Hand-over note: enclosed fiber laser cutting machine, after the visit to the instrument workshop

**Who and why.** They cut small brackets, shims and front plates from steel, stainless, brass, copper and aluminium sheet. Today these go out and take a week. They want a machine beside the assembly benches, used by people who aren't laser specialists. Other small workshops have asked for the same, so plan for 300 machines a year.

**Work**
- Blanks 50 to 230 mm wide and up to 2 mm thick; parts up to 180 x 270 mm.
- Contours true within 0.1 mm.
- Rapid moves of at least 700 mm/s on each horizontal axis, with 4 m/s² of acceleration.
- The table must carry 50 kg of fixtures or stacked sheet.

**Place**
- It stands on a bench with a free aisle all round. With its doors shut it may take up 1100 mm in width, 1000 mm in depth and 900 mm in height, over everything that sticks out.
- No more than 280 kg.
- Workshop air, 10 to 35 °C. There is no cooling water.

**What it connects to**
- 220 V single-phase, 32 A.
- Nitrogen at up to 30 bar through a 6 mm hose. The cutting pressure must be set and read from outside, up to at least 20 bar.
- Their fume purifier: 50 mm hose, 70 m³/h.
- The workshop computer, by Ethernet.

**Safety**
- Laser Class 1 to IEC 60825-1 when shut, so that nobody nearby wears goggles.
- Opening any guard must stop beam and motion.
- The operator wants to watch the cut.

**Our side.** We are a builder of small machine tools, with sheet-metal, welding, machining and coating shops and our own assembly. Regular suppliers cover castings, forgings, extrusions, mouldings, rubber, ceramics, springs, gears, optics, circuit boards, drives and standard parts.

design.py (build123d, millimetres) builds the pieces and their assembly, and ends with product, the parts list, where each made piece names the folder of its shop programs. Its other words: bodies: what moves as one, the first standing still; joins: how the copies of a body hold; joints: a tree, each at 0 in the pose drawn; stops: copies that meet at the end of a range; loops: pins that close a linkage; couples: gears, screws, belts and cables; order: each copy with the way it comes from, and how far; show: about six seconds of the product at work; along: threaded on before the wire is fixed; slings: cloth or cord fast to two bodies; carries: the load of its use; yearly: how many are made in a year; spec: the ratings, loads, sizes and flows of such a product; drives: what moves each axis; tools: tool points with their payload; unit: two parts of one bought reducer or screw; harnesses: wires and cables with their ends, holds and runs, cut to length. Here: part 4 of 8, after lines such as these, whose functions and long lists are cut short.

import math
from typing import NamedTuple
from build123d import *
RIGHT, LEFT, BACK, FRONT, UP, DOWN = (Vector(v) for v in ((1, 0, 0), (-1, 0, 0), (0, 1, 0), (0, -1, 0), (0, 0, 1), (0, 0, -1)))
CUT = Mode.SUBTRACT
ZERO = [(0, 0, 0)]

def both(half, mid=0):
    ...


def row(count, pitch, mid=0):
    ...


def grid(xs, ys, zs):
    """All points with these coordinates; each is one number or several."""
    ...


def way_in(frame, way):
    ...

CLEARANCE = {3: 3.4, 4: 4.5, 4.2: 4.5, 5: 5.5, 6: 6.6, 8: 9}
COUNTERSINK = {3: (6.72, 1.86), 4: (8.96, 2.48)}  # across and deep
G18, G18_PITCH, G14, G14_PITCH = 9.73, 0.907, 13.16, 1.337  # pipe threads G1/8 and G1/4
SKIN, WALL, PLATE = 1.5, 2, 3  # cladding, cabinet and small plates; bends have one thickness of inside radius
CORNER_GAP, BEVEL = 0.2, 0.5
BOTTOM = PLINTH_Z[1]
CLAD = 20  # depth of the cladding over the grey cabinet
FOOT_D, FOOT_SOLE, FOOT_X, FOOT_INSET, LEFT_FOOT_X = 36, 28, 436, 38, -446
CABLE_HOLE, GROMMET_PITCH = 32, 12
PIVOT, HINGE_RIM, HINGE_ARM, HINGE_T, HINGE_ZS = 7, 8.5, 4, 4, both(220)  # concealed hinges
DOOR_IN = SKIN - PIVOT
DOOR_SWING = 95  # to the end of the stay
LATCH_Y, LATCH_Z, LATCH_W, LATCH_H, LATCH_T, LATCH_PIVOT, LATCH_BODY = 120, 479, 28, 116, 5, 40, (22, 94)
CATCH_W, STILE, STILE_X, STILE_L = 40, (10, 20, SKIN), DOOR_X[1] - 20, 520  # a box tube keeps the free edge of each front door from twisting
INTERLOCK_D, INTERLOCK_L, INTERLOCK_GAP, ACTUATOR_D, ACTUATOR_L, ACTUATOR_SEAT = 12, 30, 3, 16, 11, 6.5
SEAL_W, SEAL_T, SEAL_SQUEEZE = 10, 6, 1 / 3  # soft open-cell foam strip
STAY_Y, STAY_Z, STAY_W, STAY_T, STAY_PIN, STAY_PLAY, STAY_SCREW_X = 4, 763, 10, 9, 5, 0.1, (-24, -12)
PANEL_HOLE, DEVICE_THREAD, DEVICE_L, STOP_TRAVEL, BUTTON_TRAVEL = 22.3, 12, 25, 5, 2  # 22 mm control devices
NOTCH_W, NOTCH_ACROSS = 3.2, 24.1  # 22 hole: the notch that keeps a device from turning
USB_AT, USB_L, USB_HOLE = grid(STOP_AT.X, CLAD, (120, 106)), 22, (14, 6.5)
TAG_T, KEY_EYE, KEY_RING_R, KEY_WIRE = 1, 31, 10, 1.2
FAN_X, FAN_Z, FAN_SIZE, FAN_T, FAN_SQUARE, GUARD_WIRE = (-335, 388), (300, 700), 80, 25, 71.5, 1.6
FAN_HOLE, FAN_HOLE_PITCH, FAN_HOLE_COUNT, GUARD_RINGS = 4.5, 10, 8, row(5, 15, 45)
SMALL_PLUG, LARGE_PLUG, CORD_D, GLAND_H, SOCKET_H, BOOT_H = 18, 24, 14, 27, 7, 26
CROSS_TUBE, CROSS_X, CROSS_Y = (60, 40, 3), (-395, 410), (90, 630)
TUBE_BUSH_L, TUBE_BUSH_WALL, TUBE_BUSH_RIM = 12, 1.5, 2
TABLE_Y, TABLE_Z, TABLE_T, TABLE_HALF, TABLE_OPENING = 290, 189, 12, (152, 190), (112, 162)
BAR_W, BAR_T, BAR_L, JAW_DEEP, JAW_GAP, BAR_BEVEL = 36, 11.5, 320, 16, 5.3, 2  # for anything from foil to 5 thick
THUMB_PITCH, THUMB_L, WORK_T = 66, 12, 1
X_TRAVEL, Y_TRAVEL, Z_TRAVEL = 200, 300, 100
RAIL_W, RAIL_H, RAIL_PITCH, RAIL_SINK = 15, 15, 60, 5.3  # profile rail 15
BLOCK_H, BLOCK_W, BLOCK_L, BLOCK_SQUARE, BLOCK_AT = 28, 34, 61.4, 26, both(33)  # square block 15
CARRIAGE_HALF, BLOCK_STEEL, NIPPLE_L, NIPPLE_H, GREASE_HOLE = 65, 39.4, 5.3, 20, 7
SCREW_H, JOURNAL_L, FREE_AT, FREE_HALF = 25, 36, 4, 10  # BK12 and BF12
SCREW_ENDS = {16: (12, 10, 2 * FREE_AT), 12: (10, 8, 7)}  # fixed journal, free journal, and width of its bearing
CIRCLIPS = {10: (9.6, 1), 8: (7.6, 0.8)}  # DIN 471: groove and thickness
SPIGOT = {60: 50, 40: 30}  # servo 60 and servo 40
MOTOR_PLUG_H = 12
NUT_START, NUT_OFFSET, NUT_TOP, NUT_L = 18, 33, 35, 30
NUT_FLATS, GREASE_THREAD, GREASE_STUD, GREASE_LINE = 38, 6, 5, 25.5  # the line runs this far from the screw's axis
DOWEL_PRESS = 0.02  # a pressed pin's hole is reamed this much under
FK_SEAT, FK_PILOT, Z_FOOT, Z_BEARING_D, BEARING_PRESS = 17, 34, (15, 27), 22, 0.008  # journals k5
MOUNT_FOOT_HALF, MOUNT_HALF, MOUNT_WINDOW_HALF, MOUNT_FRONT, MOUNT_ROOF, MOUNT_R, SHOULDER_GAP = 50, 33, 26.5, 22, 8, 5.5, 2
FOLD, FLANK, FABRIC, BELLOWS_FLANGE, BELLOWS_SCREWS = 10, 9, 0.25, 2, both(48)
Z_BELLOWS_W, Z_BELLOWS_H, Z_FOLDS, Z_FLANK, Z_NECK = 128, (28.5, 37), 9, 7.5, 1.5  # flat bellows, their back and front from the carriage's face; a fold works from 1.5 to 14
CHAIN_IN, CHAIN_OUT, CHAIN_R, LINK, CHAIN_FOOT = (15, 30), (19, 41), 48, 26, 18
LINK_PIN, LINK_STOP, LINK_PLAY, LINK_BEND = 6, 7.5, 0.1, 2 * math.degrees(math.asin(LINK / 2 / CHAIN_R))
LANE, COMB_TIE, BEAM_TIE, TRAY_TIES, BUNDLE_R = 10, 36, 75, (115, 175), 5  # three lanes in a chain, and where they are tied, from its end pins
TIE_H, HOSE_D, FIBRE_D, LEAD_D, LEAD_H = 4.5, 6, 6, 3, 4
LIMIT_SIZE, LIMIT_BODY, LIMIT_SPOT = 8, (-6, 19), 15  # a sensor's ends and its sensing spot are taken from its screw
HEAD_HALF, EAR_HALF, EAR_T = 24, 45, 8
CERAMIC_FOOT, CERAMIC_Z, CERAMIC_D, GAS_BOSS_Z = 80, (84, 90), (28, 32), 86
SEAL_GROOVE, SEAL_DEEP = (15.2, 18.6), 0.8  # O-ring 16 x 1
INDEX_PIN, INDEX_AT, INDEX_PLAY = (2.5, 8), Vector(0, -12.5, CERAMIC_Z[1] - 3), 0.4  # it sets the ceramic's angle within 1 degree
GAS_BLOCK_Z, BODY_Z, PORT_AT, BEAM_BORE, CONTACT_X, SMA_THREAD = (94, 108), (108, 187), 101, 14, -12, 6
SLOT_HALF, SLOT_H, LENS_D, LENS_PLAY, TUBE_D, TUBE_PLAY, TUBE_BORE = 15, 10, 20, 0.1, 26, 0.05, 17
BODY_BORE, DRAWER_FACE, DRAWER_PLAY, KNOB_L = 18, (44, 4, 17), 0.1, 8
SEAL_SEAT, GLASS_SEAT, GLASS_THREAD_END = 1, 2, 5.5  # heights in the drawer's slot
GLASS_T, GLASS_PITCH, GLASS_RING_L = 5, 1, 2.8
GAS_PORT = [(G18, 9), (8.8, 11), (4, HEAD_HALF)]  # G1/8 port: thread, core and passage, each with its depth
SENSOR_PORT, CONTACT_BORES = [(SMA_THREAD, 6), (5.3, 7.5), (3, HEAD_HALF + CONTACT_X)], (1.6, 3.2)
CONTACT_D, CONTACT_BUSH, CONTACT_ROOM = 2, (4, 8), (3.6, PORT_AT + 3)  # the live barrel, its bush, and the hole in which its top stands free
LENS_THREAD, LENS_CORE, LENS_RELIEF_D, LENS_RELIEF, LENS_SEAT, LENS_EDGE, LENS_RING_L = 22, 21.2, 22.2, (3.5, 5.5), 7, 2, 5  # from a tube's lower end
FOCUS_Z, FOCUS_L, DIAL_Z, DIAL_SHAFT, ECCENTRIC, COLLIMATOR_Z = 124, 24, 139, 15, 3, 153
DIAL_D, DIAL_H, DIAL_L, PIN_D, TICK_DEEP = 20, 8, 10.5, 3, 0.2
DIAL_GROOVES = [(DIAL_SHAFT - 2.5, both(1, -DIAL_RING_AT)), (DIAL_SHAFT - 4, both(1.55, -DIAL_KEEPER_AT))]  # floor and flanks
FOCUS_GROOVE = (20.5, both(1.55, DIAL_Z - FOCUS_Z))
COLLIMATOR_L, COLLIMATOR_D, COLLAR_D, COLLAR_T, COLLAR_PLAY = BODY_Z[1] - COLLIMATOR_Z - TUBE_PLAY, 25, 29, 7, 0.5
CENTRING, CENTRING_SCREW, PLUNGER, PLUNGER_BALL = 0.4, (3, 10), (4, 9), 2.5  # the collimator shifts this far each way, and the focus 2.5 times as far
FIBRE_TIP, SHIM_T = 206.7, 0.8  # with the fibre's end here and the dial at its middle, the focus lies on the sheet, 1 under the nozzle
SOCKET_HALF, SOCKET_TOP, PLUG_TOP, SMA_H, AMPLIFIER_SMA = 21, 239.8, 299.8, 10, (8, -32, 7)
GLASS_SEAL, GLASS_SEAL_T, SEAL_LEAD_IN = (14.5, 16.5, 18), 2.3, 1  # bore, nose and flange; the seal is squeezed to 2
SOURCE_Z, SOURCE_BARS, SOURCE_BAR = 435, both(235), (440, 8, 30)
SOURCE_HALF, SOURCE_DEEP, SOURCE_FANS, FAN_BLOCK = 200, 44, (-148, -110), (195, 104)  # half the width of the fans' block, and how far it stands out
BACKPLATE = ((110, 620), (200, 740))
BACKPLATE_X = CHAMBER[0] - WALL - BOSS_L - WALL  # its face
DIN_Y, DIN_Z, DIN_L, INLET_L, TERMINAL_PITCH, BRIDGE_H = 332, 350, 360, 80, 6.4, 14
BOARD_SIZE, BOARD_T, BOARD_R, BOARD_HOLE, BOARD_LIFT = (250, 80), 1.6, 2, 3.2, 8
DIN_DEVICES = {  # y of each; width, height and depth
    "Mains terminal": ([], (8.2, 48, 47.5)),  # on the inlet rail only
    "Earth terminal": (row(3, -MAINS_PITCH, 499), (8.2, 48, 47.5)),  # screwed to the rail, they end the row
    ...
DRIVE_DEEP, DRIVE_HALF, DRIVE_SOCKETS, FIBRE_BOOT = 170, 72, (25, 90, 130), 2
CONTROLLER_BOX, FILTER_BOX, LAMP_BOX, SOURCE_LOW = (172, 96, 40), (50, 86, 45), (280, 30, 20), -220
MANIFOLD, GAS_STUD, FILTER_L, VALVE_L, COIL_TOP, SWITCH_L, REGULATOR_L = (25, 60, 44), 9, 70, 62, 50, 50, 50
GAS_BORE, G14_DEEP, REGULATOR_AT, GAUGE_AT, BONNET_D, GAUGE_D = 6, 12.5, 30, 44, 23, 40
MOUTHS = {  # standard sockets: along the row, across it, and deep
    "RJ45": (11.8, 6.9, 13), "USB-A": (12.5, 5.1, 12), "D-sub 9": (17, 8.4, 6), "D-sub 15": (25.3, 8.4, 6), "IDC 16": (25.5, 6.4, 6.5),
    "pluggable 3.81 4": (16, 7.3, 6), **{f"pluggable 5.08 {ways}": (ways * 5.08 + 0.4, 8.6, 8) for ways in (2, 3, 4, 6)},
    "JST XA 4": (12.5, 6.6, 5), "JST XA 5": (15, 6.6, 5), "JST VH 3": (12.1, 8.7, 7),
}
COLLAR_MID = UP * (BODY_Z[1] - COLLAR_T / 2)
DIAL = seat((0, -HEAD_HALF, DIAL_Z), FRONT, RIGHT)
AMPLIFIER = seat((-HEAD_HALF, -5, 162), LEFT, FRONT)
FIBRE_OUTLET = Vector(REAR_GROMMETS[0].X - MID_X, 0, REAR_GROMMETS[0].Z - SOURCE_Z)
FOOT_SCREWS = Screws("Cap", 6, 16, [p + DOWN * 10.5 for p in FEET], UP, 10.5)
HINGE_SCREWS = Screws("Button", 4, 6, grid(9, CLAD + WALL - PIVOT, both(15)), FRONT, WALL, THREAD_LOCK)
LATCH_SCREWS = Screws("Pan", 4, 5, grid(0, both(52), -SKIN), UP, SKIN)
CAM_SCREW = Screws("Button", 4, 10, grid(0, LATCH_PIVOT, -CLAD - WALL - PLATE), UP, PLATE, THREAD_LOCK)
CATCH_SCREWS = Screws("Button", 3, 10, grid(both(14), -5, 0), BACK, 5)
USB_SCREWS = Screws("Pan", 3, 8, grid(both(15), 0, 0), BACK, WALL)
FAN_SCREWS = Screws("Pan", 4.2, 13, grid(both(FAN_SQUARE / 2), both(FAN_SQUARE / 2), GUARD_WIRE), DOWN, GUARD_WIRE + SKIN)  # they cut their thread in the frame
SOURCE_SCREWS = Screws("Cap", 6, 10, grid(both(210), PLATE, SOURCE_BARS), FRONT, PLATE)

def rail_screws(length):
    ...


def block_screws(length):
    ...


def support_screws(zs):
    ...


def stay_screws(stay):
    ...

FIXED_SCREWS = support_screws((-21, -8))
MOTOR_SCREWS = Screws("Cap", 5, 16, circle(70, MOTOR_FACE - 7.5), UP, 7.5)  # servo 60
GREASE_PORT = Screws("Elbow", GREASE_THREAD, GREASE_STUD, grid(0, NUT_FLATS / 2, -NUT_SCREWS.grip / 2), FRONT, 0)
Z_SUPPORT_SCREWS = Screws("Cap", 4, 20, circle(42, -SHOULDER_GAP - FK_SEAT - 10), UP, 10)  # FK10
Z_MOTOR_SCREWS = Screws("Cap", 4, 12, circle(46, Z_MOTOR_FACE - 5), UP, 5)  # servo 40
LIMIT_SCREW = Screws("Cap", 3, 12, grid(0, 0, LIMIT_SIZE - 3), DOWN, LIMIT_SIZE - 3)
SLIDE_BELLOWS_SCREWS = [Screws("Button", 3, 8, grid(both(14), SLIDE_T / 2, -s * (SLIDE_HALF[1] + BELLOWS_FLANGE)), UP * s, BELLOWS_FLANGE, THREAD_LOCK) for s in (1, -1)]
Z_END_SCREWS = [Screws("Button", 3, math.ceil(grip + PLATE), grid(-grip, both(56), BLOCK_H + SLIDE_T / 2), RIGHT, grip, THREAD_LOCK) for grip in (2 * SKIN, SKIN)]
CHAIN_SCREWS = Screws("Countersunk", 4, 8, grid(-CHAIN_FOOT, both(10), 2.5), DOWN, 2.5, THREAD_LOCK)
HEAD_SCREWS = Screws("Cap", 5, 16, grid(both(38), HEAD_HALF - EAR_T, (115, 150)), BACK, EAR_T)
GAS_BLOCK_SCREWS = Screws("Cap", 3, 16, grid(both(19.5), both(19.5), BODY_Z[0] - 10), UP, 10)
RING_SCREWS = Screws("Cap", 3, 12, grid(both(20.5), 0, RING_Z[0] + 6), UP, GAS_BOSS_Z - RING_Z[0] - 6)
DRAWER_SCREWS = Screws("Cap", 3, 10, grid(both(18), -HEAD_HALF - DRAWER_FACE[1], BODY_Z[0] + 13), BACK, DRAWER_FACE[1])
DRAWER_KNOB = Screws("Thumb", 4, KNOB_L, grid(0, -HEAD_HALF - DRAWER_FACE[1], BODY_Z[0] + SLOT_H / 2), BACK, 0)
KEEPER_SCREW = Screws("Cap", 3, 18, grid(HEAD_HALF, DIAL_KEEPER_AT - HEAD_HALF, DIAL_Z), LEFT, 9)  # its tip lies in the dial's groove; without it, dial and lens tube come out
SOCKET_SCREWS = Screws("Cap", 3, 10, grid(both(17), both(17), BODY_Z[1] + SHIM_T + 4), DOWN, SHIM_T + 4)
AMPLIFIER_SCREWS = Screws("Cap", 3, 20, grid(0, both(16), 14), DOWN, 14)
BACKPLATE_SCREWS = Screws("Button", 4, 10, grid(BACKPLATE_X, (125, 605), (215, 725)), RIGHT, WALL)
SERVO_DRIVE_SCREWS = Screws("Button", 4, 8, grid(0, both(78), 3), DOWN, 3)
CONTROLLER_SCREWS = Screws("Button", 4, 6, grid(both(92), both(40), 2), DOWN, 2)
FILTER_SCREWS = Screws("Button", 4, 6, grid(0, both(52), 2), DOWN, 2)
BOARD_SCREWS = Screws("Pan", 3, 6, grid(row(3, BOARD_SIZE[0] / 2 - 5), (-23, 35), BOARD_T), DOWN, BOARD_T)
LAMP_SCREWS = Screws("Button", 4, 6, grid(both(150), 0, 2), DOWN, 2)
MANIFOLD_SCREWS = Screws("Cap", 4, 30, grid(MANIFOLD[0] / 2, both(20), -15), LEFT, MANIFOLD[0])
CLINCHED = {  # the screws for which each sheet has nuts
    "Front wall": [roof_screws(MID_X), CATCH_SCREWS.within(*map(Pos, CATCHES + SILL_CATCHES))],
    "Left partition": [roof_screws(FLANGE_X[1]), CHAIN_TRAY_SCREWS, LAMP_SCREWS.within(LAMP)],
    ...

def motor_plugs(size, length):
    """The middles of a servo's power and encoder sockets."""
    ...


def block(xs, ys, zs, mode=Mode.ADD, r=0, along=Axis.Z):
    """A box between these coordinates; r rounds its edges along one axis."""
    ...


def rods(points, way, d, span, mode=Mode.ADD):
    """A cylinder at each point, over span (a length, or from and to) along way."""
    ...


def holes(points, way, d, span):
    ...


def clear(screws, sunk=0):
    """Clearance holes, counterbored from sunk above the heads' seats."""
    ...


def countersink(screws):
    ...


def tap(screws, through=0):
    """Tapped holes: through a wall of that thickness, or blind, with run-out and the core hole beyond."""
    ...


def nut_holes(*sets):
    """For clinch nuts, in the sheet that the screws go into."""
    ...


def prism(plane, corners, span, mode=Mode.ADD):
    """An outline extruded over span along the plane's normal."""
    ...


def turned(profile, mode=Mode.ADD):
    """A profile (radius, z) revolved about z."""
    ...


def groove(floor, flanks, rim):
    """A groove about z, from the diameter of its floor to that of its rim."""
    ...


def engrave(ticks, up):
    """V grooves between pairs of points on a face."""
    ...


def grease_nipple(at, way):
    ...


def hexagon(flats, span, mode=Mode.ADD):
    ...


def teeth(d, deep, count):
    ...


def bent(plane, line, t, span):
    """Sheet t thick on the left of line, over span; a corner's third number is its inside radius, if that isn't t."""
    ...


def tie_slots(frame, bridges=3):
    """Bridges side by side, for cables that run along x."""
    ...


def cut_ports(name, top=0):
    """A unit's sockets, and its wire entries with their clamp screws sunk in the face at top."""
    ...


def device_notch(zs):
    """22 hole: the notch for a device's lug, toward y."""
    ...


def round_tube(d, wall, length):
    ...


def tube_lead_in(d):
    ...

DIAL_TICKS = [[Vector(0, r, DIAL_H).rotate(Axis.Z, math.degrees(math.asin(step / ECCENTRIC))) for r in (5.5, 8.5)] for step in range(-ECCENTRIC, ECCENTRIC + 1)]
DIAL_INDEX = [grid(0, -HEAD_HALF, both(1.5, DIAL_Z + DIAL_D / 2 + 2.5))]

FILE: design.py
def make_gas_block():
    with BuildPart() as part:
        block(both(HEAD_HALF), both(HEAD_HALF), GAS_BLOCK_Z)
        chamfer(part.edges().group_by(Axis.Z)[-1].sort_by(Axis.Y)[0], SEAL_LEAD_IN)  # the drawer's seal rides up here
        rods(ZERO, UP, 2 * HEAD_HALF - 1, (GAS_BOSS_Z, GAS_BLOCK_Z[0]))
        holes(ZERO, UP, CERAMIC_D[1], CERAMIC_Z[1])
        holes(ZERO, UP, BEAM_BORE, GAS_BLOCK_Z[1])
        groove(SEAL_GROOVE[0], (CERAMIC_Z[1], CERAMIC_Z[1] + SEAL_DEEP), SEAL_GROOVE[1])
        for side, port in ((RIGHT, GAS_PORT), (LEFT, SENSOR_PORT)):
            for d, deep in port:
                holes([side * HEAD_HALF + UP * PORT_AT], -side, d, deep)
        holes(grid(CONTACT_X, 0, 0), UP, *CONTACT_ROOM)
        holes(grid(CONTACT_X, 0, CERAMIC_Z[1]), UP, CONTACT_BUSH[0] - DOWEL_PRESS, CONTACT_BUSH[1])
        holes([INDEX_AT], UP, INDEX_PIN[0] - DOWEL_PRESS, INDEX_PIN[1])
        clear(GAS_BLOCK_SCREWS, sunk=4)
        tap(RING_SCREWS)
    return part.part

def make_head_body():
    with BuildPart() as body:
        block(both(HEAD_HALF), both(HEAD_HALF), BODY_Z)
        block(both(EAR_HALF), (HEAD_HALF - EAR_T, HEAD_HALF), BODY_Z)
        block(both(SLOT_HALF), (-2 * HEAD_HALF, SLOT_HALF + 1), (BODY_Z[0], BODY_Z[0] + SLOT_H), CUT, r=4)  # the window drawer
        holes(ZERO, UP, BODY_BORE, BODY_Z)
        holes(ZERO, UP, TUBE_D, (FOCUS_Z - ECCENTRIC - 1, BODY_Z[1]))
        holes(ZERO, UP, COLLAR_D + 2 * COLLAR_PLAY, (COLLIMATOR_Z + COLLIMATOR_L - COLLAR_T, BODY_Z[1]))
        for way in (FRONT, RIGHT):  # a centring screw, and a sprung ball opposite
            holes([COLLAR_MID], way, CENTRING_SCREW[0], HEAD_HALF)
            holes([COLLAR_MID], -way, PLUNGER[0], HEAD_HALF)
        holes([DIAL.position], BACK, DIAL_SHAFT, HEAD_HALF)
        clear(KEEPER_SCREW)
        tap(KEEPER_SCREW, through=HEAD_HALF - KEEPER_SCREW.grip)
        engrave(DIAL_INDEX, FRONT)
        clear(HEAD_SCREWS)
        for screws in (GAS_BLOCK_SCREWS, DRAWER_SCREWS, SOCKET_SCREWS, AMPLIFIER_SCREWS.within(AMPLIFIER)):
            tap(screws)
    return body.part


def make_window_drawer():
    """Seal and glass go in from above, under a ring M22 x 1; the seal's nose looks out below."""
    z, (wide, thick, high) = BODY_Z[0], DRAWER_FACE
    with BuildPart() as drawer:
        block(both(SLOT_HALF - DRAWER_PLAY), (-HEAD_HALF - thick, SLOT_HALF), (z + DRAWER_PLAY, z + SLOT_H), r=4)
        block(both(wide / 2), (-HEAD_HALF - thick, -HEAD_HALF), (z + DRAWER_PLAY, z + high))
        for x in both(SLOT_HALF + 2):
            block(both(6, x), (-HEAD_HALF, 7 - HEAD_HALF), (z, z + SLOT_H), CUT, r=3.2)  # run-out of the cutter
        for d, floor in ((GLASS_SEAL[1], 0), (GLASS_SEAL[2], SEAL_SEAT), (LENS_THREAD - GLASS_PITCH, GLASS_SEAT), (LENS_THREAD, GLASS_THREAD_END)):
            holes(ZERO, UP, d, (z + floor, z + SLOT_H))
        clear(DRAWER_SCREWS)
        tap(DRAWER_KNOB)
    return drawer.part


def lens_tube(d, length):
    """The lens goes in from below, under a ring M22 x 0.75."""
    turned([(0, 0), *tube_lead_in(d), (d / 2, length), (0, length)])
    holes(ZERO, UP, TUBE_BORE, length)
    holes(ZERO, UP, LENS_D + LENS_PLAY, LENS_SEAT)
    holes(ZERO, UP, LENS_THREAD, LENS_RELIEF[0])
    holes(ZERO, UP, LENS_RELIEF_D, LENS_RELIEF)


def make_focus_tube():
    with BuildPart() as tube:
        lens_tube(TUBE_D - TUBE_PLAY, FOCUS_L)
        groove(*FOCUS_GROOVE, TUBE_D)  # the dial's pin runs in here
    return tube.part


def make_collimator_tube():
    """Two screws shift its collar against two sprung balls, which centres the beam in the nozzle."""
    with BuildPart() as tube:
        rods(ZERO, UP, COLLAR_D, (COLLIMATOR_L - COLLAR_T, COLLIMATOR_L))
        lens_tube(COLLIMATOR_D, COLLIMATOR_L)
    return tube.part


def make_focus_shim():
    """Chosen on test to take up the tolerance of the lenses: 0.1 more lifts the focus by 0.7."""
    with BuildPart() as shim:
        block(both(SOCKET_HALF), both(SOCKET_HALF), (BODY_Z[1], BODY_Z[1] + SHIM_T), r=3)
        holes(ZERO, UP, TUBE_BORE, SOCKET_TOP)
        clear(SOCKET_SCREWS)
    return shim.part


def make_focus_dial():
    """An eccentric pin lifts the focus tube; a tick marks each millimetre."""
    with BuildPart() as dial:
        rods(ZERO, UP, DIAL_D, DIAL_H)
        rods(ZERO, DOWN, DIAL_SHAFT - TUBE_PLAY, DIAL_L)
        rims = dial.edges().filter_by(GeomType.CIRCLE).sort_by(Axis.Z)
        chamfer([rims[0], rims[-1]], BEVEL)
        for floor, flanks in DIAL_GROOVES:
            groove(floor, flanks, DIAL_SHAFT)
        holes(grid(ECCENTRIC, 0, -DIAL_L), UP, PIN_D - DOWEL_PRESS, 5)
        engrave(DIAL_TICKS, UP)
    return dial.part


# ---------------------------------------------------------------- electrics and gas
def make_backplate():
    with BuildPart() as plate:
        block((BACKPLATE_X, BACKPLATE_X + WALL), *BACKPLATE, r=4, along=Axis.X)
        clear(BACKPLATE_SCREWS)
        nut_holes(*CLINCHED["Backplate"])
    return plate.part


def make_interface_board():
    with BuildPart() as board:
        block(both(BOARD_SIZE[0] / 2), both(BOARD_SIZE[1] / 2), (0, BOARD_T), r=BOARD_R)
        holes(BOARD_SCREWS.at, DOWN, BOARD_HOLE, BOARD_T)
    return board.part


def make_gas_manifold():
    """Three G1/4 ports: regulator and filter behind, valve in front, pressure switch above."""
    wide, long, high = (v / 2 for v in MANIFOLD)
    with BuildPart() as manifold:
        block(both(wide), both(long), both(high))
        for way, half in ((BACK, long), (FRONT, long), (UP, high)):
            holes(ZERO, way, G14, (half - G14_DEEP, half))
            holes(ZERO, way, 11.8, (half - G14_DEEP - 3, half))
        holes(ZERO, BACK, GAS_BORE, both(long))
        holes(ZERO, UP, 4, high)
        clear(MANIFOLD_SCREWS)
    return manifold.part


# ---------------------------------------------------------------- bought: fasteners and seals
SCREW_STANDARD = {"Cap": "ISO4762", "Button": "ISO7380", "Pan": "ISO7045", "Countersunk": "ISO10642"}
SCREW_HEAD = {  # across and high
    "Cap": {3: (5.5, 3), 4: (7, 4), 5: (8.5, 5), 6: (10, 6), 8: (13, 8)},
    "Button": {3: (5.7, 1.65), 4: (7.6, 2.2), 5: (9.5, 2.75)},
    "Pan": {3: (5.6, 2.4), 4: (8, 3.1), 4.2: (8, 3.5)},
}
HEAD_FORM = {"Cap": (0.9, 0.9), "Button": (0.15, 0.42), "Pan": (0.45, 0.6)}  # the side's share of the height, the flat top's of the width


def make_screw(head, d, length):
    (across, high), (side, flat) = SCREW_HEAD[head][d], HEAD_FORM[head]
    rim, crown = (across / 2, side * high), (flat * across / 2, high)
    with BuildPart() as screw:
        with BuildSketch(Plane.XZ):
            with BuildLine():
                Polyline(crown, (0, high), (0, -length), (d / 2, -length), (d / 2, 0), (across / 2, 0), rim)
                if head == "Cap":
                    Line(rim, crown)
                else:
                    RadiusArc(crown, rim, 0.6 * across)
            make_face()
        revolve(axis=Axis.Z)
        if head == "Pan":
            block(both(d / 2), both(d / 10), (high / 2, high), CUT)
            block(both(d / 10), both(d / 2), (high / 2, high), CUT)
        else:
            hexagon(0.75 * d if head == "Cap" else 0.6 * d, (0.45 * high, high), CUT)
    return screw.part


def make_tapping_screw():
    r, tip = FAN_SCREWS.d / 2, -FAN_SCREWS.length
    with BuildPart() as screw:
        add(make_screw(*FAN_SCREWS[:3]))
        turned([(0.4, tip), (r, tip), (r, tip + 1.6 * r)], CUT)
    return screw.part


def make_earthing_screw(head, d, length):
    """The teeth of its captive washer cut through the paint, and so bond a cover to the cabinet."""
    washer = 0.4
    with BuildPart() as screw:
        add(Pos(0, 0, washer) * make_screw(head, d, length + washer))
        prism(Plane.XY, teeth(2 * d + 0.5, 0.4, 12), (0, washer))
    return screw.part


def make_set_screw(d, length):
    with BuildPart() as screw:
        rods(ZERO, DOWN, d, length)
        chamfer(screw.edges().sort_by(Axis.Z)[0], 0.12 * d)
        hexagon(d / 2, (-2, 0), CUT)
    return screw.part


def make_countersunk_screw(d, length):
    across, deep = COUNTERSINK[d]
    with BuildPart() as screw:
        turned([(0, -length), (d / 2, -length), (d / 2, -deep), (across / 2, 0), (0, 0)])
        hexagon(0.6 * d, (-0.6 * deep, 0), CUT)
    return screw.part


def make_nut(d, flats, high):
    with BuildPart() as nut:
        hexagon(flats, (0, high))
        holes(ZERO, UP, d, high)
    return nut.part


def make_pin(d, span):
    with BuildPart() as pin:
        rods(ZERO, UP, d, span)
    return pin.part


def make_ring(d, bore, span):
    return round_tube(d, (d - bore) / 2, span)


def make_o_ring(bore, cord):
    with BuildPart() as ring:
        Torus((bore + cord) / 2, cord / 2)
    return ring.part


def make_grommet(bores):
    """Split; its cellular core closes round each bundle, so that no fume passes."""
    r, back = CABLE_HOLE / 2, -WALL - 2
    with BuildPart() as grommet:
        turned([(0, 2), (r + 3, 2, 1.5), (r + 3, 0), (r, 0), (r, -WALL), (r + 2, -WALL), (r, back), (0, back)])
        for x, d in zip(row(len(bores), GROMMET_PITCH), bores):
            holes(grid(x, 0, 0), UP, d, both(-back))
    return grommet.part


def make_tube_bush():
    """Lines the mouth of a cross tube; x points out of it."""
    w, h, wall = CROSS_TUBE
    with BuildPart() as bush:
        block((0, TUBE_BUSH_RIM), both(w / 2), both(h / 2), r=2 * wall, along=Axis.X)
        block((-TUBE_BUSH_L, 0), both(w / 2 - wall), both(h / 2 - wall), r=wall, along=Axis.X)
        block(both(TUBE_BUSH_L), both(w / 2 - wall - TUBE_BUSH_WALL), both(h / 2 - wall - TUBE_BUSH_WALL), CUT, r=wall, along=Axis.X)
        fillet(bush.faces().sort_by(Axis.X)[-1].inner_wires()[0].edges(), TUBE_BUSH_WALL)
    return bush.part


def make_fibre_grommet():
    """Split, so that it closes round the fibre's armour: the wall takes pull and whip, and the cone eases the bend."""
    r, bore = CABLE_HOLE / 2, FIBRE_D / 2
    with BuildPart() as grommet:
        turned([(bore, 14), (bore + 1.5, 14), (9, 2), (r + 3, 2, 1.5), (r + 3, 0), (r, 0), (r, -WALL), (r + 2, -WALL), (r, -WALL - 2), (bore, -WALL - 2)])
    return grommet.part


def make_hole_plug(hole):
    r = hole / 2 - 0.05
    with BuildPart() as plug:
        turned([(0, 2), (r + 2, 2, 1), (r + 2, 0), (r, 0), (r, -SKIN), (r + 0.45, -SKIN), (r - 0.3, -9), (r - 1, -9), (r - 1, 0), (0, 0)])
        block(both(1), both(hole), (-9, 0), CUT)
        block(both(hole), both(1), (-9, 0), CUT)
    return plug.part


def make_foot():
    washer = -FOOT_SCREWS.grip
    with BuildPart() as foot:
        turned([(3.3, 0), (FOOT_D / 2, 0), (FOOT_SOLE / 2, -BOTTOM, 3), (7, -BOTTOM), (7, washer), (3.3, washer)])
    return foot.part


def make_thumb_screw(length):
    with BuildPart() as screw:
        turned([(0, -length), (2, -length), (2, 0), (4, 0), (4, 6), (7.5, 6), (7.5, 9), (7, 9.5), (6.5, 9.5), (0, 9.1)])
        prism(Plane.XY, teeth(16, 0.35, 36), (6, 9))
    return screw.part


def make_work_sheet():
    with BuildPart() as sheet:
        block(both(TABLE_OPENING[0] + JAW_DEEP - 1), both(Y_TRAVEL / 2 + 5, TABLE_Y), (TABLE_Z, TABLE_Z + WORK_T))
    return sheet.part


# ---------------------------------------------------------------- bought: guides and drives
def rail_section(play):
    half, waist = RAIL_W / 2 + play, RAIL_W / 2 - 2.5 + play
    side = [(half, 0), (half, 5.5 + play), (waist, 8 + play), (waist, 9.5 - play), (half, 12 - play), (half, RAIL_H + play)]
    return side + [(-u, v) for u, v in side[::-1]]


def make_rail(length):
    with BuildPart() as rail:
        prism(Plane.YZ, rail_section(0), both(length / 2))
        holes(rail_screws(length).at, DOWN, CLEARANCE[4], RAIL_H)
        holes(rail_screws(length).at, UP, 7.5, RAIL_SINK)
    return rail.part


def make_guide_block():
    with BuildPart() as guide:
        block(both(BLOCK_STEEL / 2), both(BLOCK_W / 2), (4.3, BLOCK_H))
        block(both(BLOCK_L / 2), both(BLOCK_W / 2 - 0.5), (4.3, BLOCK_H - 4.5))  # end caps with wipers
        grease_nipple((BLOCK_L / 2, 0, NIPPLE_H), RIGHT)
        prism(Plane.YZ, rail_section(0.05), both(BLOCK_L), CUT)
        tap(block_screws(10))
    return guide.part


def make_ball_screw(d, thread):
    journal, end, bearing = SCREW_ENDS[d]
    floor, clip = CIRCLIPS[end]
    with BuildPart() as screw:
        rods(ZERO, UP, d, thread)
        rods(ZERO, DOWN, journal, JOURNAL_L)
        rods(ZERO, UP, end, (-JOURNAL_L - 15, thread + bearing + 3))
        groove(floor, (thread + bearing, thread + bearing + clip + 0.1), d)
    return screw.part


def make_circlip(shaft):
    floor, thick = CIRCLIPS[shaft]
    with BuildPart() as clip:
        rods(grid(-0.3, 0, 0), UP, floor + 2.6, thick)
        block((0, floor / 2 + 3.2), both(3.2), (0, thick), r=1)
        holes(ZERO, UP, floor, thick)
        block((0, shaft), both(0.4), (0, thick), CUT)
        holes(grid(floor / 2 + 1.7, both(1.8), 0), UP, 1.2, thick)
    return clip.part


def make_ball_nut(d, body, flange, flats, length, screws):
    with BuildPart() as nut:
        rods(ZERO, DOWN, flange, screws.grip)
        block(both(flange), both(flats / 2), both(flange), Mode.INTERSECT)
        rods(ZERO, UP, body, length)
        if flats == NUT_FLATS:
            holes(GREASE_PORT.at, GREASE_PORT.way, GREASE_THREAD, GREASE_STUD + 2)
        else:
            grease_nipple((flange / 2 - 4, 0, -screws.grip), DOWN)
        holes(ZERO, UP, d + 0.1, both(length))
        clear(screws)
    return nut.part


def make_grease_elbow():
    """Its line passes through the nut's housing: with the bellows pushed back, a gun goes on along the screw."""
    (port,) = GREASE_PORT.at
    line = Vector(0, GREASE_LINE, 0)
    with BuildPart() as elbow:
        rods([port], FRONT, GREASE_THREAD, GREASE_STUD)
        block(both(4), (port.Y, GREASE_LINE + 4), both(4, port.Z), r=1, along=Axis.Y)
        rods([line], UP, GREASE_THREAD, (port.Z, NUT_L + 2))
        grease_nipple(line + UP * (NUT_L + 2), UP)
    return elbow.part


def support_block(zs, screws):
    block(both(30), (-SCREW_H, screws.grip - SCREW_H), zs)
    block(both(17.5), (0, 18), zs)
    clear(screws)


def make_fixed_support():
    """BK12."""
    with BuildPart() as support:
        support_block((-27, -SHOULDER_GAP), FIXED_SCREWS)
        block(both(17.5), both(16), (-32, -27), r=3)
        holes(ZERO, DOWN, 20, JOURNAL_L)
    return support.part


def make_free_support():
    """BF12."""
    with BuildPart() as support:
        support_block(both(FREE_HALF), support_screws(0))
        holes(ZERO, UP, 20, both(FREE_HALF))
    return support.part


def make_flange_support():
    """FK10."""
    face = -SHOULDER_GAP - FK_SEAT
    with BuildPart() as support:
        rods(ZERO, UP, 52, (face - Z_SUPPORT_SCREWS.grip, face))
        block(both(21), both(21), both(JOURNAL_L), Mode.INTERSECT)
        rods(ZERO, UP, FK_PILOT - 0.04, (face, -SHOULDER_GAP))
        holes(ZERO, DOWN, 17, JOURNAL_L)
        clear(Z_SUPPORT_SCREWS)
    return support.part


def make_servo_motor(size, length):
    high, shaft, screws = {60: (3, 14, MOTOR_SCREWS), 40: (2.5, 8, Z_MOTOR_SCREWS)}[size]
    half, flange = size / 2, screws.grip
    corners = [Vector(p.X, p.Y, 0) for p in screws.at]
    with BuildPart() as motor:
        block(both(half), both(half), (-length, 0), r=2)
        for p in corners:
            block(both(half / 2, p.X + math.copysign(half / 2 - screws.d, p.X)), both(half / 2, p.Y + math.copysign(half / 2 - screws.d, p.Y)), (-length, -flange), CUT, r=screws.d)
        holes(corners, DOWN, CLEARANCE[screws.d], flange)
        rods(ZERO, UP, SPIGOT[size] - 0.04, high)
        with Locations(*motor_plugs(size, length)):
            Box(16, MOTOR_PLUG_H, 16)
        holes(ZERO, UP, shaft + 0.1, (-20, high))
    return motor.part


def make_coupling(d, length, motor_bore, screw_bore):
    """Slackened, it slides off the screw onto the motor's shaft; motor and bracket then lift out sideways."""
    hub = 0.3 * length
    with BuildPart() as coupling:
        rods(ZERO, UP, d, length)
        for z in row(4, (length - 2 * hub) / 4, length / 2):
            turned([(d / 2 - 3, z), (d / 2, z - 0.8), (d / 2, z + 0.8)], CUT)
        holes(ZERO, UP, motor_bore, hub)
        holes(ZERO, UP, screw_bore, length)
        holes(ZERO, UP, d - 8, (hub, length - hub))
    return coupling.part


def make_limit_sensor():
    with BuildPart() as sensor:
        block(LIMIT_BODY, both(LIMIT_SIZE / 2), (0, LIMIT_SIZE))
        clear(LIMIT_SCREW, sunk=LIMIT_SIZE)
    return sensor.part


def pleat_line(length, neck, folds, flank):
    """The creases of a bellows drawn out to that length, and the thickness of its fabric across the axis."""
    step = (length - 2 * neck) / (2 * folds)
    return [(neck + k * step, k % 2 * math.sqrt(flank**2 - step**2)) for k in range(2 * folds + 1)], FABRIC * flank / step


def make_bellows(wide, high, folds, length):
    """Pleated over the top and down both sides, between two flat flanges."""
    zigzag, wall = pleat_line(length, BELLOWS_FLANGE + 4, folds, FLANK)
    creases = [(x, FLANK - rise) for x, rise in [(BELLOWS_FLANGE, 0), *zigzag, (length - BELLOWS_FLANGE, 0)]]

    def pleats(under):
        plan = [(x, wide / 2 - inset - under) for x, inset in creases]
        with BuildPart(mode=Mode.PRIVATE) as body:
            prism(Plane.XY, plan + [(x, -y) for x, y in plan[::-1]], (0.5, high + 1))
            prism(Plane.XZ, [(creases[0][0], 0)] + [(x, high - inset - under) for x, inset in creases] + [(creases[-1][0], 0)], both(wide), Mode.INTERSECT)
        return body.part

    with BuildPart() as bellows:
        add(pleats(0))
        add(pleats(wall), mode=CUT)
        for x in (0, length - BELLOWS_FLANGE):
            block((x, x + BELLOWS_FLANGE), both(wide / 2), (0.5, high))
            block((x, x + BELLOWS_FLANGE), both(wide / 2 - FOLD), (0, high - FOLD), CUT)
            holes(grid(x, BELLOWS_SCREWS, high - FOLD / 2), RIGHT, CLEARANCE[3], BELLOWS_FLANGE)
    return bellows.part


def make_flat_bellows(length):
    """A pleated curtain between two strips; it lies back at each end to clear the screws."""
    zigzag, wall = pleat_line(length, BELLOWS_FLANGE + Z_NECK, Z_FOLDS, Z_FLANK)
    creases = [(x, Z_BELLOWS_H[0] + rise) for x, rise in [(PLATE, 0), *zigzag, (length - BELLOWS_FLANGE, 0)]]
    with BuildPart() as bellows:
        prism(Plane.XZ, creases + [(x, z + wall) for x, z in creases[::-1]], both(Z_BELLOWS_W / 2))
        for xs in ((0, PLATE), (length - BELLOWS_FLANGE, length)):
            block(xs, both(Z_BELLOWS_W / 2 - SKIN), Z_BELLOWS_H)
        tap(Z_END_SCREWS[0], through=PLATE)
        holes([(length, p.X, BLOCK_H + p.Y) for p in SLIDE_BELLOWS_SCREWS[0].at], LEFT, CLEARANCE[3], BELLOWS_FLANGE)
    return bellows.part


# A chain link runs along x from the bores in its cheeks to the pins on its tongues, and bends toward z.
def chain_sides(inner, outer):
    return [(-outer / 2, -inner / 2), (inner / 2, outer / 2)]


LINK_LAP = both(2 * LINK_PLAY, (CHAIN_IN[1] + CHAIN_OUT[1]) / 2)
TONGUES, CHEEKS = chain_sides(CHAIN_IN[1], LINK_LAP[0]), chain_sides(LINK_LAP[1], CHAIN_OUT[1])
LINK_SHOULDER = LINK_STOP + LINK_PLAY


def link_ends(place, sides):
    """Their flats butt on the next link's shoulders when the chain is straight, and at its least radius."""
    high = CHAIN_OUT[0]
    with BuildSketch() as end:
        Circle(high / 2)
        Rectangle(high / 2, high, align=(Align.MAX, Align.CENTER))
        with PolarLocations(LINK_STOP, 3, 0, LINK_BEND, endpoint=True):
            Rectangle(high, high, align=(Align.MIN, Align.CENTER), mode=CUT)
    for near, far in sides:
        extrude(place * (Plane.XZ.offset(-near) * end.face()), amount=far - near, dir=way_in(place, BACK))


def link_tongues(x):
    link_ends(Pos(x, 0, 0), TONGUES)
    for ys in chain_sides(CHAIN_IN[1], CHAIN_OUT[1]):
        rods(grid(x, 0, 0), BACK, LINK_PIN - 2 * LINK_PLAY, ys)


def make_chain_link():
    with BuildPart() as link:
        block((LINK_SHOULDER, LINK - LINK_SHOULDER), both(CHAIN_OUT[1] / 2), both(CHAIN_OUT[0] / 2))
        block((0, LINK), both(CHAIN_IN[1] / 2), both(CHAIN_IN[0] / 2), CUT)
        link_tongues(LINK)
        link_ends(Rot(0, 0, 180), CHEEKS)
        holes(ZERO, BACK, LINK_PIN, both(CHAIN_OUT[1]))
    return link.part


def chain_bracket(shoulder):
    """A shoe behind an end pin, with a comb to which the lines are tied."""
    sole, tail = -CHAIN_OUT[0] / 2, -COMB_TIE - 6
    screws = CHAIN_SCREWS.within(Pos(0, 0, sole))
    with BuildPart(mode=Mode.PRIVATE) as shoe:
        block((-LINK, -shoulder), both(CHAIN_OUT[1] / 2), (sole, LINK_STOP))
        block((-LINK, 0), both(CHAIN_IN[1] / 2), (sole + screws.grip, LINK_STOP), CUT)
        block((tail, 2 - LINK), both(CHAIN_OUT[1] / 2), (sole + 2, sole + TIE_H))
        tie_slots(Pos(-COMB_TIE, 0, sole))
        countersink(screws)
    return shoe.part


def make_fixed_chain_end():
    with BuildPart() as end:
        add(chain_bracket(LINK_SHOULDER))
        link_tongues(0)
    return end.part


def make_moving_chain_end():
    """It has no stops: the last link pivots in it."""
    with BuildPart() as end:
        add(chain_bracket(CHAIN_OUT[0] / 2 + 3 * LINK_PLAY), rotation=(0, 0, 180))
        for ys in CHEEKS:
            rods(ZERO, BACK, 2 * LINK_STOP, ys)
            block((0, LINK), ys, both(LINK_STOP))
        holes(ZERO, BACK, LINK_PIN, both(CHAIN_OUT[1]))
    return end.part


# ---------------------------------------------------------------- bought: door fittings
def make_hinge_foot():
    reach, lean = CLAD - PIVOT, HINGE_ARM / math.sqrt(2)
    with BuildPart() as foot:
        rods(ZERO, UP, 9, both(6))
        prism(Plane.XY, [(lean / 2, -lean / 2), (reach + lean, reach), (reach - lean, reach), (-lean / 2, lean / 2)], both(6))
        block((3, 17), (reach - HINGE_T, reach), both(20))
        holes(ZERO, UP, 4.1, both(6))
        tap(HINGE_SCREWS, through=HINGE_T)
    return foot.part


def make_hinge_leaf():
    with BuildPart() as leaf:
        for zs in ((-14, -6.05), (6.05, 14)):
            rods(ZERO, UP, 9, zs)
            block(both(3.5), (DOOR_IN, 0), zs)
        block((-3.5, 14), (DOOR_IN, DOOR_IN + 0.8), both(14))
        rods(ZERO, UP, 4, both(14))
    return leaf.part


STAY_GAP, STAY_FORK = both(PLATE / 2 + STAY_PLAY), both(PLATE / 2 + STAY_PLAY + SKIN)


def make_stay_foot(stay):
    screws, wall = stay_screws(stay), CLAD - PIVOT
    with BuildPart() as foot:
        block((screws.at[0].X - STAY_W / 2, stay.pivot + STAY_W / 2), (wall - STAY_T, wall), both(STAY_W / 2))
        rods(grid(stay.pivot, STAY_Y, 0), UP, STAY_W, both(STAY_W / 2))
        block(both(STAY_W / 2 + 2, stay.pivot), (DOOR_IN, wall - PLATE), STAY_GAP, CUT)
        holes(grid(stay.pivot, STAY_Y, 0), UP, STAY_PIN + STAY_PLAY, both(STAY_W))
        tap(screws, through=STAY_T)
    return foot.part


def make_stay_arm(stay):
    with BuildPart() as arm:
        with BuildSketch(), Locations((stay.pivot + stay.arm / 2, STAY_Y)):
            SlotCenterToCenter(stay.arm, STAY_W)
        extrude(amount=PLATE / 2, both=True)
        rods(grid((stay.pivot, stay.pivot + stay.arm), STAY_Y, 0), UP, STAY_PIN, STAY_FORK)
    return arm.part


def make_stay_channel(stay):
    """The arm's pin runs in its slots, whose near ends stop the door."""
    pivot = Vector(stay.pivot, STAY_Y).rotate(Axis.Z, DOOR_SWING)  # as the open door sees it
    near, far = pivot.X + math.sqrt(stay.arm**2 - (pivot.Y - STAY_Y) ** 2) + STAY_PLAY / 2, stay.pivot + stay.arm + 2
    xs, edge = (stay.pivot + STAY_W, far + STAY_W), STAY_Y + STAY_W / 2 + 1
    with BuildPart() as channel:
        block(xs, (DOOR_IN, edge), STAY_FORK)
        block(xs, (DOOR_IN + SKIN, edge), STAY_GAP, CUT)
        with BuildSketch(), Locations(((near + far) / 2, STAY_Y)):
            SlotCenterToCenter(far - near, STAY_PIN + STAY_PLAY)
        extrude(amount=STAY_W, both=True, mode=CUT)
    return channel.part


def make_door_catch():
    with BuildPart() as catch:
        block(both(CATCH_W / 2), (SKIN + 1 - CLAD, 0), both(7), r=2, along=Axis.Y)
        for z in both(4):
            block(both(9), (SKIN - CLAD, 0), both(0.75, z))
        clear(CATCH_SCREWS, sunk=CLAD)
    return catch.part


def make_sill_catch():
    """The door shuts on its whole face, which carries the sill's seal on to the seam."""
    with BuildPart() as catch:
        block(both(CATCH_W / 2), (SKIN - CLAD, 0), both(SEAL_W / 2), r=BEVEL, along=Axis.Y)
        clear(CATCH_SCREWS, sunk=CLAD)
    return catch.part


def make_actuator():
    """The coded magnet that alone closes an interlock switch."""
    with BuildPart() as actuator:
        rods(ZERO, UP, ACTUATOR_D, ACTUATOR_L)
        for d, span in ((CLEARANCE[3], ACTUATOR_L), (5, 1), (9, (ACTUATOR_SEAT, ACTUATOR_L))):
            holes(ZERO, UP, d, span)
    return actuator.part


def make_latch_case():
    with BuildPart() as case:
        block(both(LATCH_W / 2), both(LATCH_H / 2), (0, LATCH_T), r=9)
        fillet(case.edges().group_by(Axis.Z)[-1], 2)
        block(both(LATCH_BODY[0] / 2), both(LATCH_BODY[1] / 2), (-14, 0))
        holes(grid(0, LATCH_PIVOT, 0), UP, 10.1, both(CLAD))
        holes(grid(0, -LATCH_PIVOT, 0), UP, 14.1, both(LATCH_T))
        holes(LATCH_SCREWS.at, UP, 4, LATCH_SCREWS.length + 0.7)
    return case.part


def make_latch_barrel():
    """Its key keeps all but service out of the electrics."""
    with BuildPart() as barrel:
        rods(ZERO, UP, 14, 2 * LATCH_T + 1)
        block(both(1.05), both(3.55), (3, 3 * LATCH_T), CUT)
    return barrel.part


def make_latch_handle():
    cam = -CLAD - WALL
    with BuildPart() as handle:
        block(both(9), (-29, LATCH_PIVOT + 9), (LATCH_T + 0.1, LATCH_T + 3), r=8)
        fillet(handle.edges().group_by(Axis.Z)[-1], 2)
        rods(grid(0, LATCH_PIVOT, 0), UP, 10, (cam, LATCH_T + 1))
        block(both(3.45), both(3.45, LATCH_PIVOT), (cam - 1, cam))
        tap(CAM_SCREW._replace(grip=PLATE - 1))
    return handle.part


def make_latch_cam():
    top = -CLAD - WALL
    with BuildPart() as cam:
        block((-8, 34), both(8, LATCH_PIVOT), (top - PLATE, top), r=6)
        chamfer(cam.edges().group_by(Axis.Z)[-1], 2)  # the ramp draws the door onto its seal
        block(both(3.5), both(3.5, LATCH_PIVOT), (top - 1, top), CUT)
        clear(CAM_SCREW)
    return cam.part


# ---------------------------------------------------------------- bought: controls, most with z = 0 on their panel
def device_body(name, bezel, high, bore):
    """22 device."""
    with BuildPart() as body:
        turned([(0, -DEVICE_L), (10, -DEVICE_L), (10, -DEVICE_THREAD), (11, -DEVICE_THREAD), (11, TAG_T), (bezel / 2, TAG_T), (bezel / 2, high - 1), (bezel / 2 - 1.5, high), (0, high)])
        holes(ZERO, UP, bore + 0.1, (-10, high))
        block(both(NOTCH_W / 2 - 0.15), (10, 12.4), (0.3 - WALL, TAG_T))  # its lug
        cut_ports(name)
    return body.part


def make_stop_body():
    return device_body("Emergency stop", 28, 7, 16)


def make_stop_head():
    with BuildPart() as head:
        turned([(0, -4), (8, -4), (8, 7 + STOP_TRAVEL), (14, 7 + STOP_TRAVEL), (14, 20, 2), (0, 21)])
    return head.part


def make_button_body():
    return device_body("Push button", 25, 3, 15)


def make_key_switch():
    return device_body("Key switch", 28, 11, 14)


def make_key_barrel():
    with BuildPart() as barrel:
        rods(ZERO, UP, 14, (-9.9, 11.5))
        block(both(3.55), both(1.05), (-8, 12), CUT)
    return barrel.part


def make_key():
    """The origin is its eye."""
    with BuildPart() as key:
        rods(grid(0, 0, -7), BACK, 22, both(1))
        prism(Plane.XZ, [(-3.5, -15), (-3.5, -37), (-1, -39), (2, -36), (3.5, -34), (2, -32), (3.5, -30), (2, -27), (3.5, -25), (3.5, -15)], both(1))
        holes(ZERO, BACK, 4, both(1))
    return key.part


def make_legend_tag():
    with BuildPart() as tag:
        prism(Plane.XY, [(-16, -16, 15), (16, -16, 15), (16, 32, 2), (-16, 32, 2)], (0, TAG_T))
        block(both(14), (19, 30), (TAG_T - 0.4, TAG_T), CUT)
        holes(ZERO, UP, PANEL_HOLE, TAG_T)
        with PolarLocations(0, 2):  # it goes on either way up
            device_notch((0, TAG_T))
    return tag.part


def make_stop_legend():
    with BuildPart() as disc:
        rods(ZERO, UP, 46, TAG_T)
        holes(ZERO, UP, PANEL_HOLE, TAG_T)
        device_notch((0, TAG_T))
    return disc.part

def make_usb_socket():
    with BuildPart() as socket:
        block(both(19), (WALL, 10), both(5.5), r=5, along=Axis.Y)
        block(both(9), (WALL, USB_L), both(5))
        block(both(6.9), (0, WALL), both(3.15))
        block(both(6.25), (0, 9), both(2.55), CUT)  # USB-A
        block(both(5.55), (0.5, 9), (0.1, 1.95))
        tap(USB_SCREWS, through=8)
    return socket.part


# ---------------------------------------------------------------- bought: on the back, each with z = 0 on its panel
def make_fan_frame():
    back = -SKIN - FAN_T
    with BuildPart() as frame:
        block(both(FAN_SIZE / 2), both(FAN_SIZE / 2), (back, -SKIN), r=4)
        holes(ZERO, UP, FAN_SIZE - 3, (back, 0))
        for xs, ys in ((both(39), both(1.5)), (both(1.5), both(39))):
            block(xs, ys, (back, back + 3))
        rods(ZERO, UP, 34, (back, back + 3))
        rods(ZERO, UP, 8, (back, back + 18))
        holes(FAN_SCREWS.at, DOWN, 3.3, FAN_SCREWS.grip + FAN_T)
    return frame.part


def make_fan_rotor():
    mid = -SKIN - 11.5
    with BuildPart() as rotor:
        rods(ZERO, UP, 34, both(10, mid))
        with PolarLocations(26, 7), Locations(Pos(0, 0, mid) * Rot(40, 0, 0)):
            Box(21, 15, 1)
        holes(ZERO, UP, 8.1, (mid - 10, mid + 4.6))
    return rotor.part


def make_fan_guard():
    eye, r, level = FAN_SQUARE / 2, GUARD_WIRE / 2, 4.2
    with BuildPart() as guard:
        for s in (-1, 1):
            half = [(s * (eye - 2.3), eye - 2.3, r), (s * (eye - 4), eye - 4, r), (s * (eye - 7), eye - 7, level)]
            with BuildLine() as spoke:
                FilletPolyline(*half, (s * 6, 6, level), radius=2)
                ThreePointArc((s * 6, 6, level), (s * (12 - 6 * math.sqrt(2)), 0, level), (s * 6, -6, level))
                FilletPolyline((s * 6, -6, level), *[(x, -y, z) for x, y, z in half[::-1]], radius=2)
            path = spoke.wire()
            sweep(Face(Wire.make_circle(r - 0.05, Plane(path @ 0, z_dir=path % 0))), path)
        with Locations((0, 0, level - 1.2)):
            for d in GUARD_RINGS:
                Torus(d / 2, r)
        rods(FAN_SCREWS.at, DOWN, 8.4, GUARD_WIRE)
        clear(FAN_SCREWS)
    return guard.part


def make_cable_gland():
    with BuildPart() as gland:
        turned([(0, -DEVICE_THREAD), (11, -DEVICE_THREAD), (11, 9), (12.5, 9), (12.5, GLAND_H, 4), (0, GLAND_H)])
        hexagon(27, (0, 5))
        hexagon(27, (9, 20))
        holes(ZERO, UP, CORD_D, both(GLAND_H))
    return gland.part


def make_gas_inlet():
    with BuildPart() as inlet:
        hexagon(18, (0, 5))
        rods(ZERO, DOWN, G14, DEVICE_THREAD)
        rods(ZERO, UP, 11, (-24, 22))
        hexagon(14, (9, 19))
        holes(ZERO, UP, 5, both(24))
    return inlet.part


def data_socket(mouth):
    turned([(0, -30), (10, -30), (10, -DEVICE_THREAD), (11, -DEVICE_THREAD), (11, 0), (13.5, 0), (13.5, 3, 1), (11, 3), (11, SOCKET_H), (0, SOCKET_H)])
    block(both(mouth[0] / 2), both(mouth[1] / 2), (-8, SOCKET_H), CUT)


def make_serial_socket():
    with BuildPart() as socket:
        data_socket(MOUTHS["D-sub 9"])
    return socket.part


def make_socket_cap():
    with BuildPart() as cap:
        turned([(11, 3), (13, 3), (13, SOCKET_H + 3, 2), (0, SOCKET_H + 3), (0, SOCKET_H), (11, SOCKET_H)])
        bent(Plane.YZ, [(0, SOCKET_H + 4), (-28, SOCKET_H + 4), (-28, 3), (-12, 3)], 1.2, both(2))  # its strap
    return cap.part


def rj45_latch(mode):
    side = MOUTHS["RJ45"][1] / 2
    prism(Plane.YZ, [(side, -6), (side + 0.8, 2), (side, 2)], both(3), mode)


def make_network_socket():
    with BuildPart() as socket:
        data_socket(MOUTHS["RJ45"])
        rj45_latch(CUT)
        cut_ports("Network socket")
    return socket.part


def make_network_plug():
    with BuildPart() as plug:
        block(*[both(size / 2) for size in MOUTHS["RJ45"][:2]], (-8, SOCKET_H))
        block(both(7), both(5), (SOCKET_H, BOOT_H), r=2)
        rj45_latch(Mode.ADD)
    return plug.part


# ---------------------------------------------------------------- bought: source, electrics and gas
def make_laser_source():
    with BuildPart() as source:
        block(both(SOURCE_BAR[0] / 2), (0, PLATE), both(255))
        block(both(SOURCE_HALF), (0, SOURCE_DEEP), both(SOURCE_LOW), r=3, along=Axis.Y)
        add([Solid.make_box(2, 60, 250, Plane((x - 1, SOURCE_DEEP, SOURCE_FANS[1]))) for x in row(33, 12)])
        block(both(FAN_BLOCK[0]), (SOURCE_DEEP, FAN_BLOCK[1]), SOURCE_FANS)
        holes(grid(row(6, 64), 74, 0), UP, 56, SOURCE_FANS)  # its own fans blow up between the fins
        rods(grid(row(6, 64), 74, 0), UP, 28, SOURCE_FANS)
        rods([FIBRE_OUTLET], FRONT, 16, FIBRE_BOOT)
        clear(SOURCE_SCREWS)
        cut_ports("Laser source")
    return source.part


def flanged_box(flange, body, screws):
    block(both(flange[0] / 2), both(flange[1] / 2), (0, screws.grip), r=2)
    block(both(body[0] / 2), both(body[1] / 2), (0, body[2]), r=2)
    clear(screws)


def make_lamp():
    with BuildPart() as lamp:
        flanged_box((316, 20), LAMP_BOX, LAMP_SCREWS)
    return lamp.part


def make_line_filter():
    with BuildPart() as unit:
        flanged_box((FILTER_BOX[0], 116), FILTER_BOX, FILTER_SCREWS)
        cut_ports("Line filter", FILTER_BOX[2])
    return unit.part


def make_motion_controller():
    with BuildPart() as unit:
        flanged_box((200, CONTROLLER_BOX[1]), CONTROLLER_BOX, CONTROLLER_SCREWS)
        cut_ports("Motion controller")
        with Locations((0, 20, CONTROLLER_BOX[2])), GridLocations(8, 1, 16, 1):
            Box(3, 30, 2, mode=CUT)  # vents
    return unit.part


def make_servo_drive():
    with BuildPart() as drive:
        flanged_box((40, 168), (40, 2 * DRIVE_HALF, DRIVE_DEEP), SERVO_DRIVE_SCREWS)
        for z in row(5, 7, 57):
            block((-20, -8), both(DRIVE_HALF), both(2.5, z), CUT)  # heat sink
        block(both(15), (48, 62), both(1, DRIVE_DEEP), CUT)  # display
        rods(grid(row(4, 8), 38, DRIVE_DEEP), UP, 5, 1)  # keys
        cut_ports("Servo drive")
    return drive.part


def make_din_rail(length, screws):
    side = [(13.5, 0), (13.5, 6.5), (17.5, 6.5), (17.5, 7.5), (12.5, 7.5), (12.5, 1)]
    with BuildPart() as rail:
        prism(Plane.YZ, side + [(-u, v) for u, v in side[::-1]], both(length / 2))
        clear(screws)
    return rail.part


def make_din_device(name):
    wide, high, deep = DIN_DEVICES[name][1]
    side = [(17.55, 7.5), (17.55, 6.45), (17, 6.45), (18.5, 3), (high / 2, 3), (high / 2, 0.7 * deep), (0.3 * high, 0.7 * deep), (0.3 * high, deep)]
    with BuildPart() as device:
        prism(Plane.YZ, side + [(-u, v) for u, v in side[::-1]], both(wide / 2))
        cut_ports(name, 0.7 * deep)
        if name == "Terminal":
            add(Pos(0, 0, deep) * make_terminal_bridge(grip=0), mode=CUT)
        elif name.endswith("reaker"):
            block(both(wide / 2 - 3), (2, 9), (deep, deep + 9), r=2, along=Axis.X)  # its toggle
        elif name == "Contactor":
            block(both(8), both(5), both(2, deep), CUT)  # window of the armature
    return device.part


def make_terminal_bridge(grip=0.04):
    """Its prongs are wider than their sockets by grip."""
    with BuildPart() as bridge:
        block(both(1.5 * TERMINAL_PITCH - 0.5), both(1.5), (-5, 0))
        for x in row(3, TERMINAL_PITCH):
            block(both(2 + grip / 2, x), both(1.5), (-BRIDGE_H, 0))
    return bridge.part
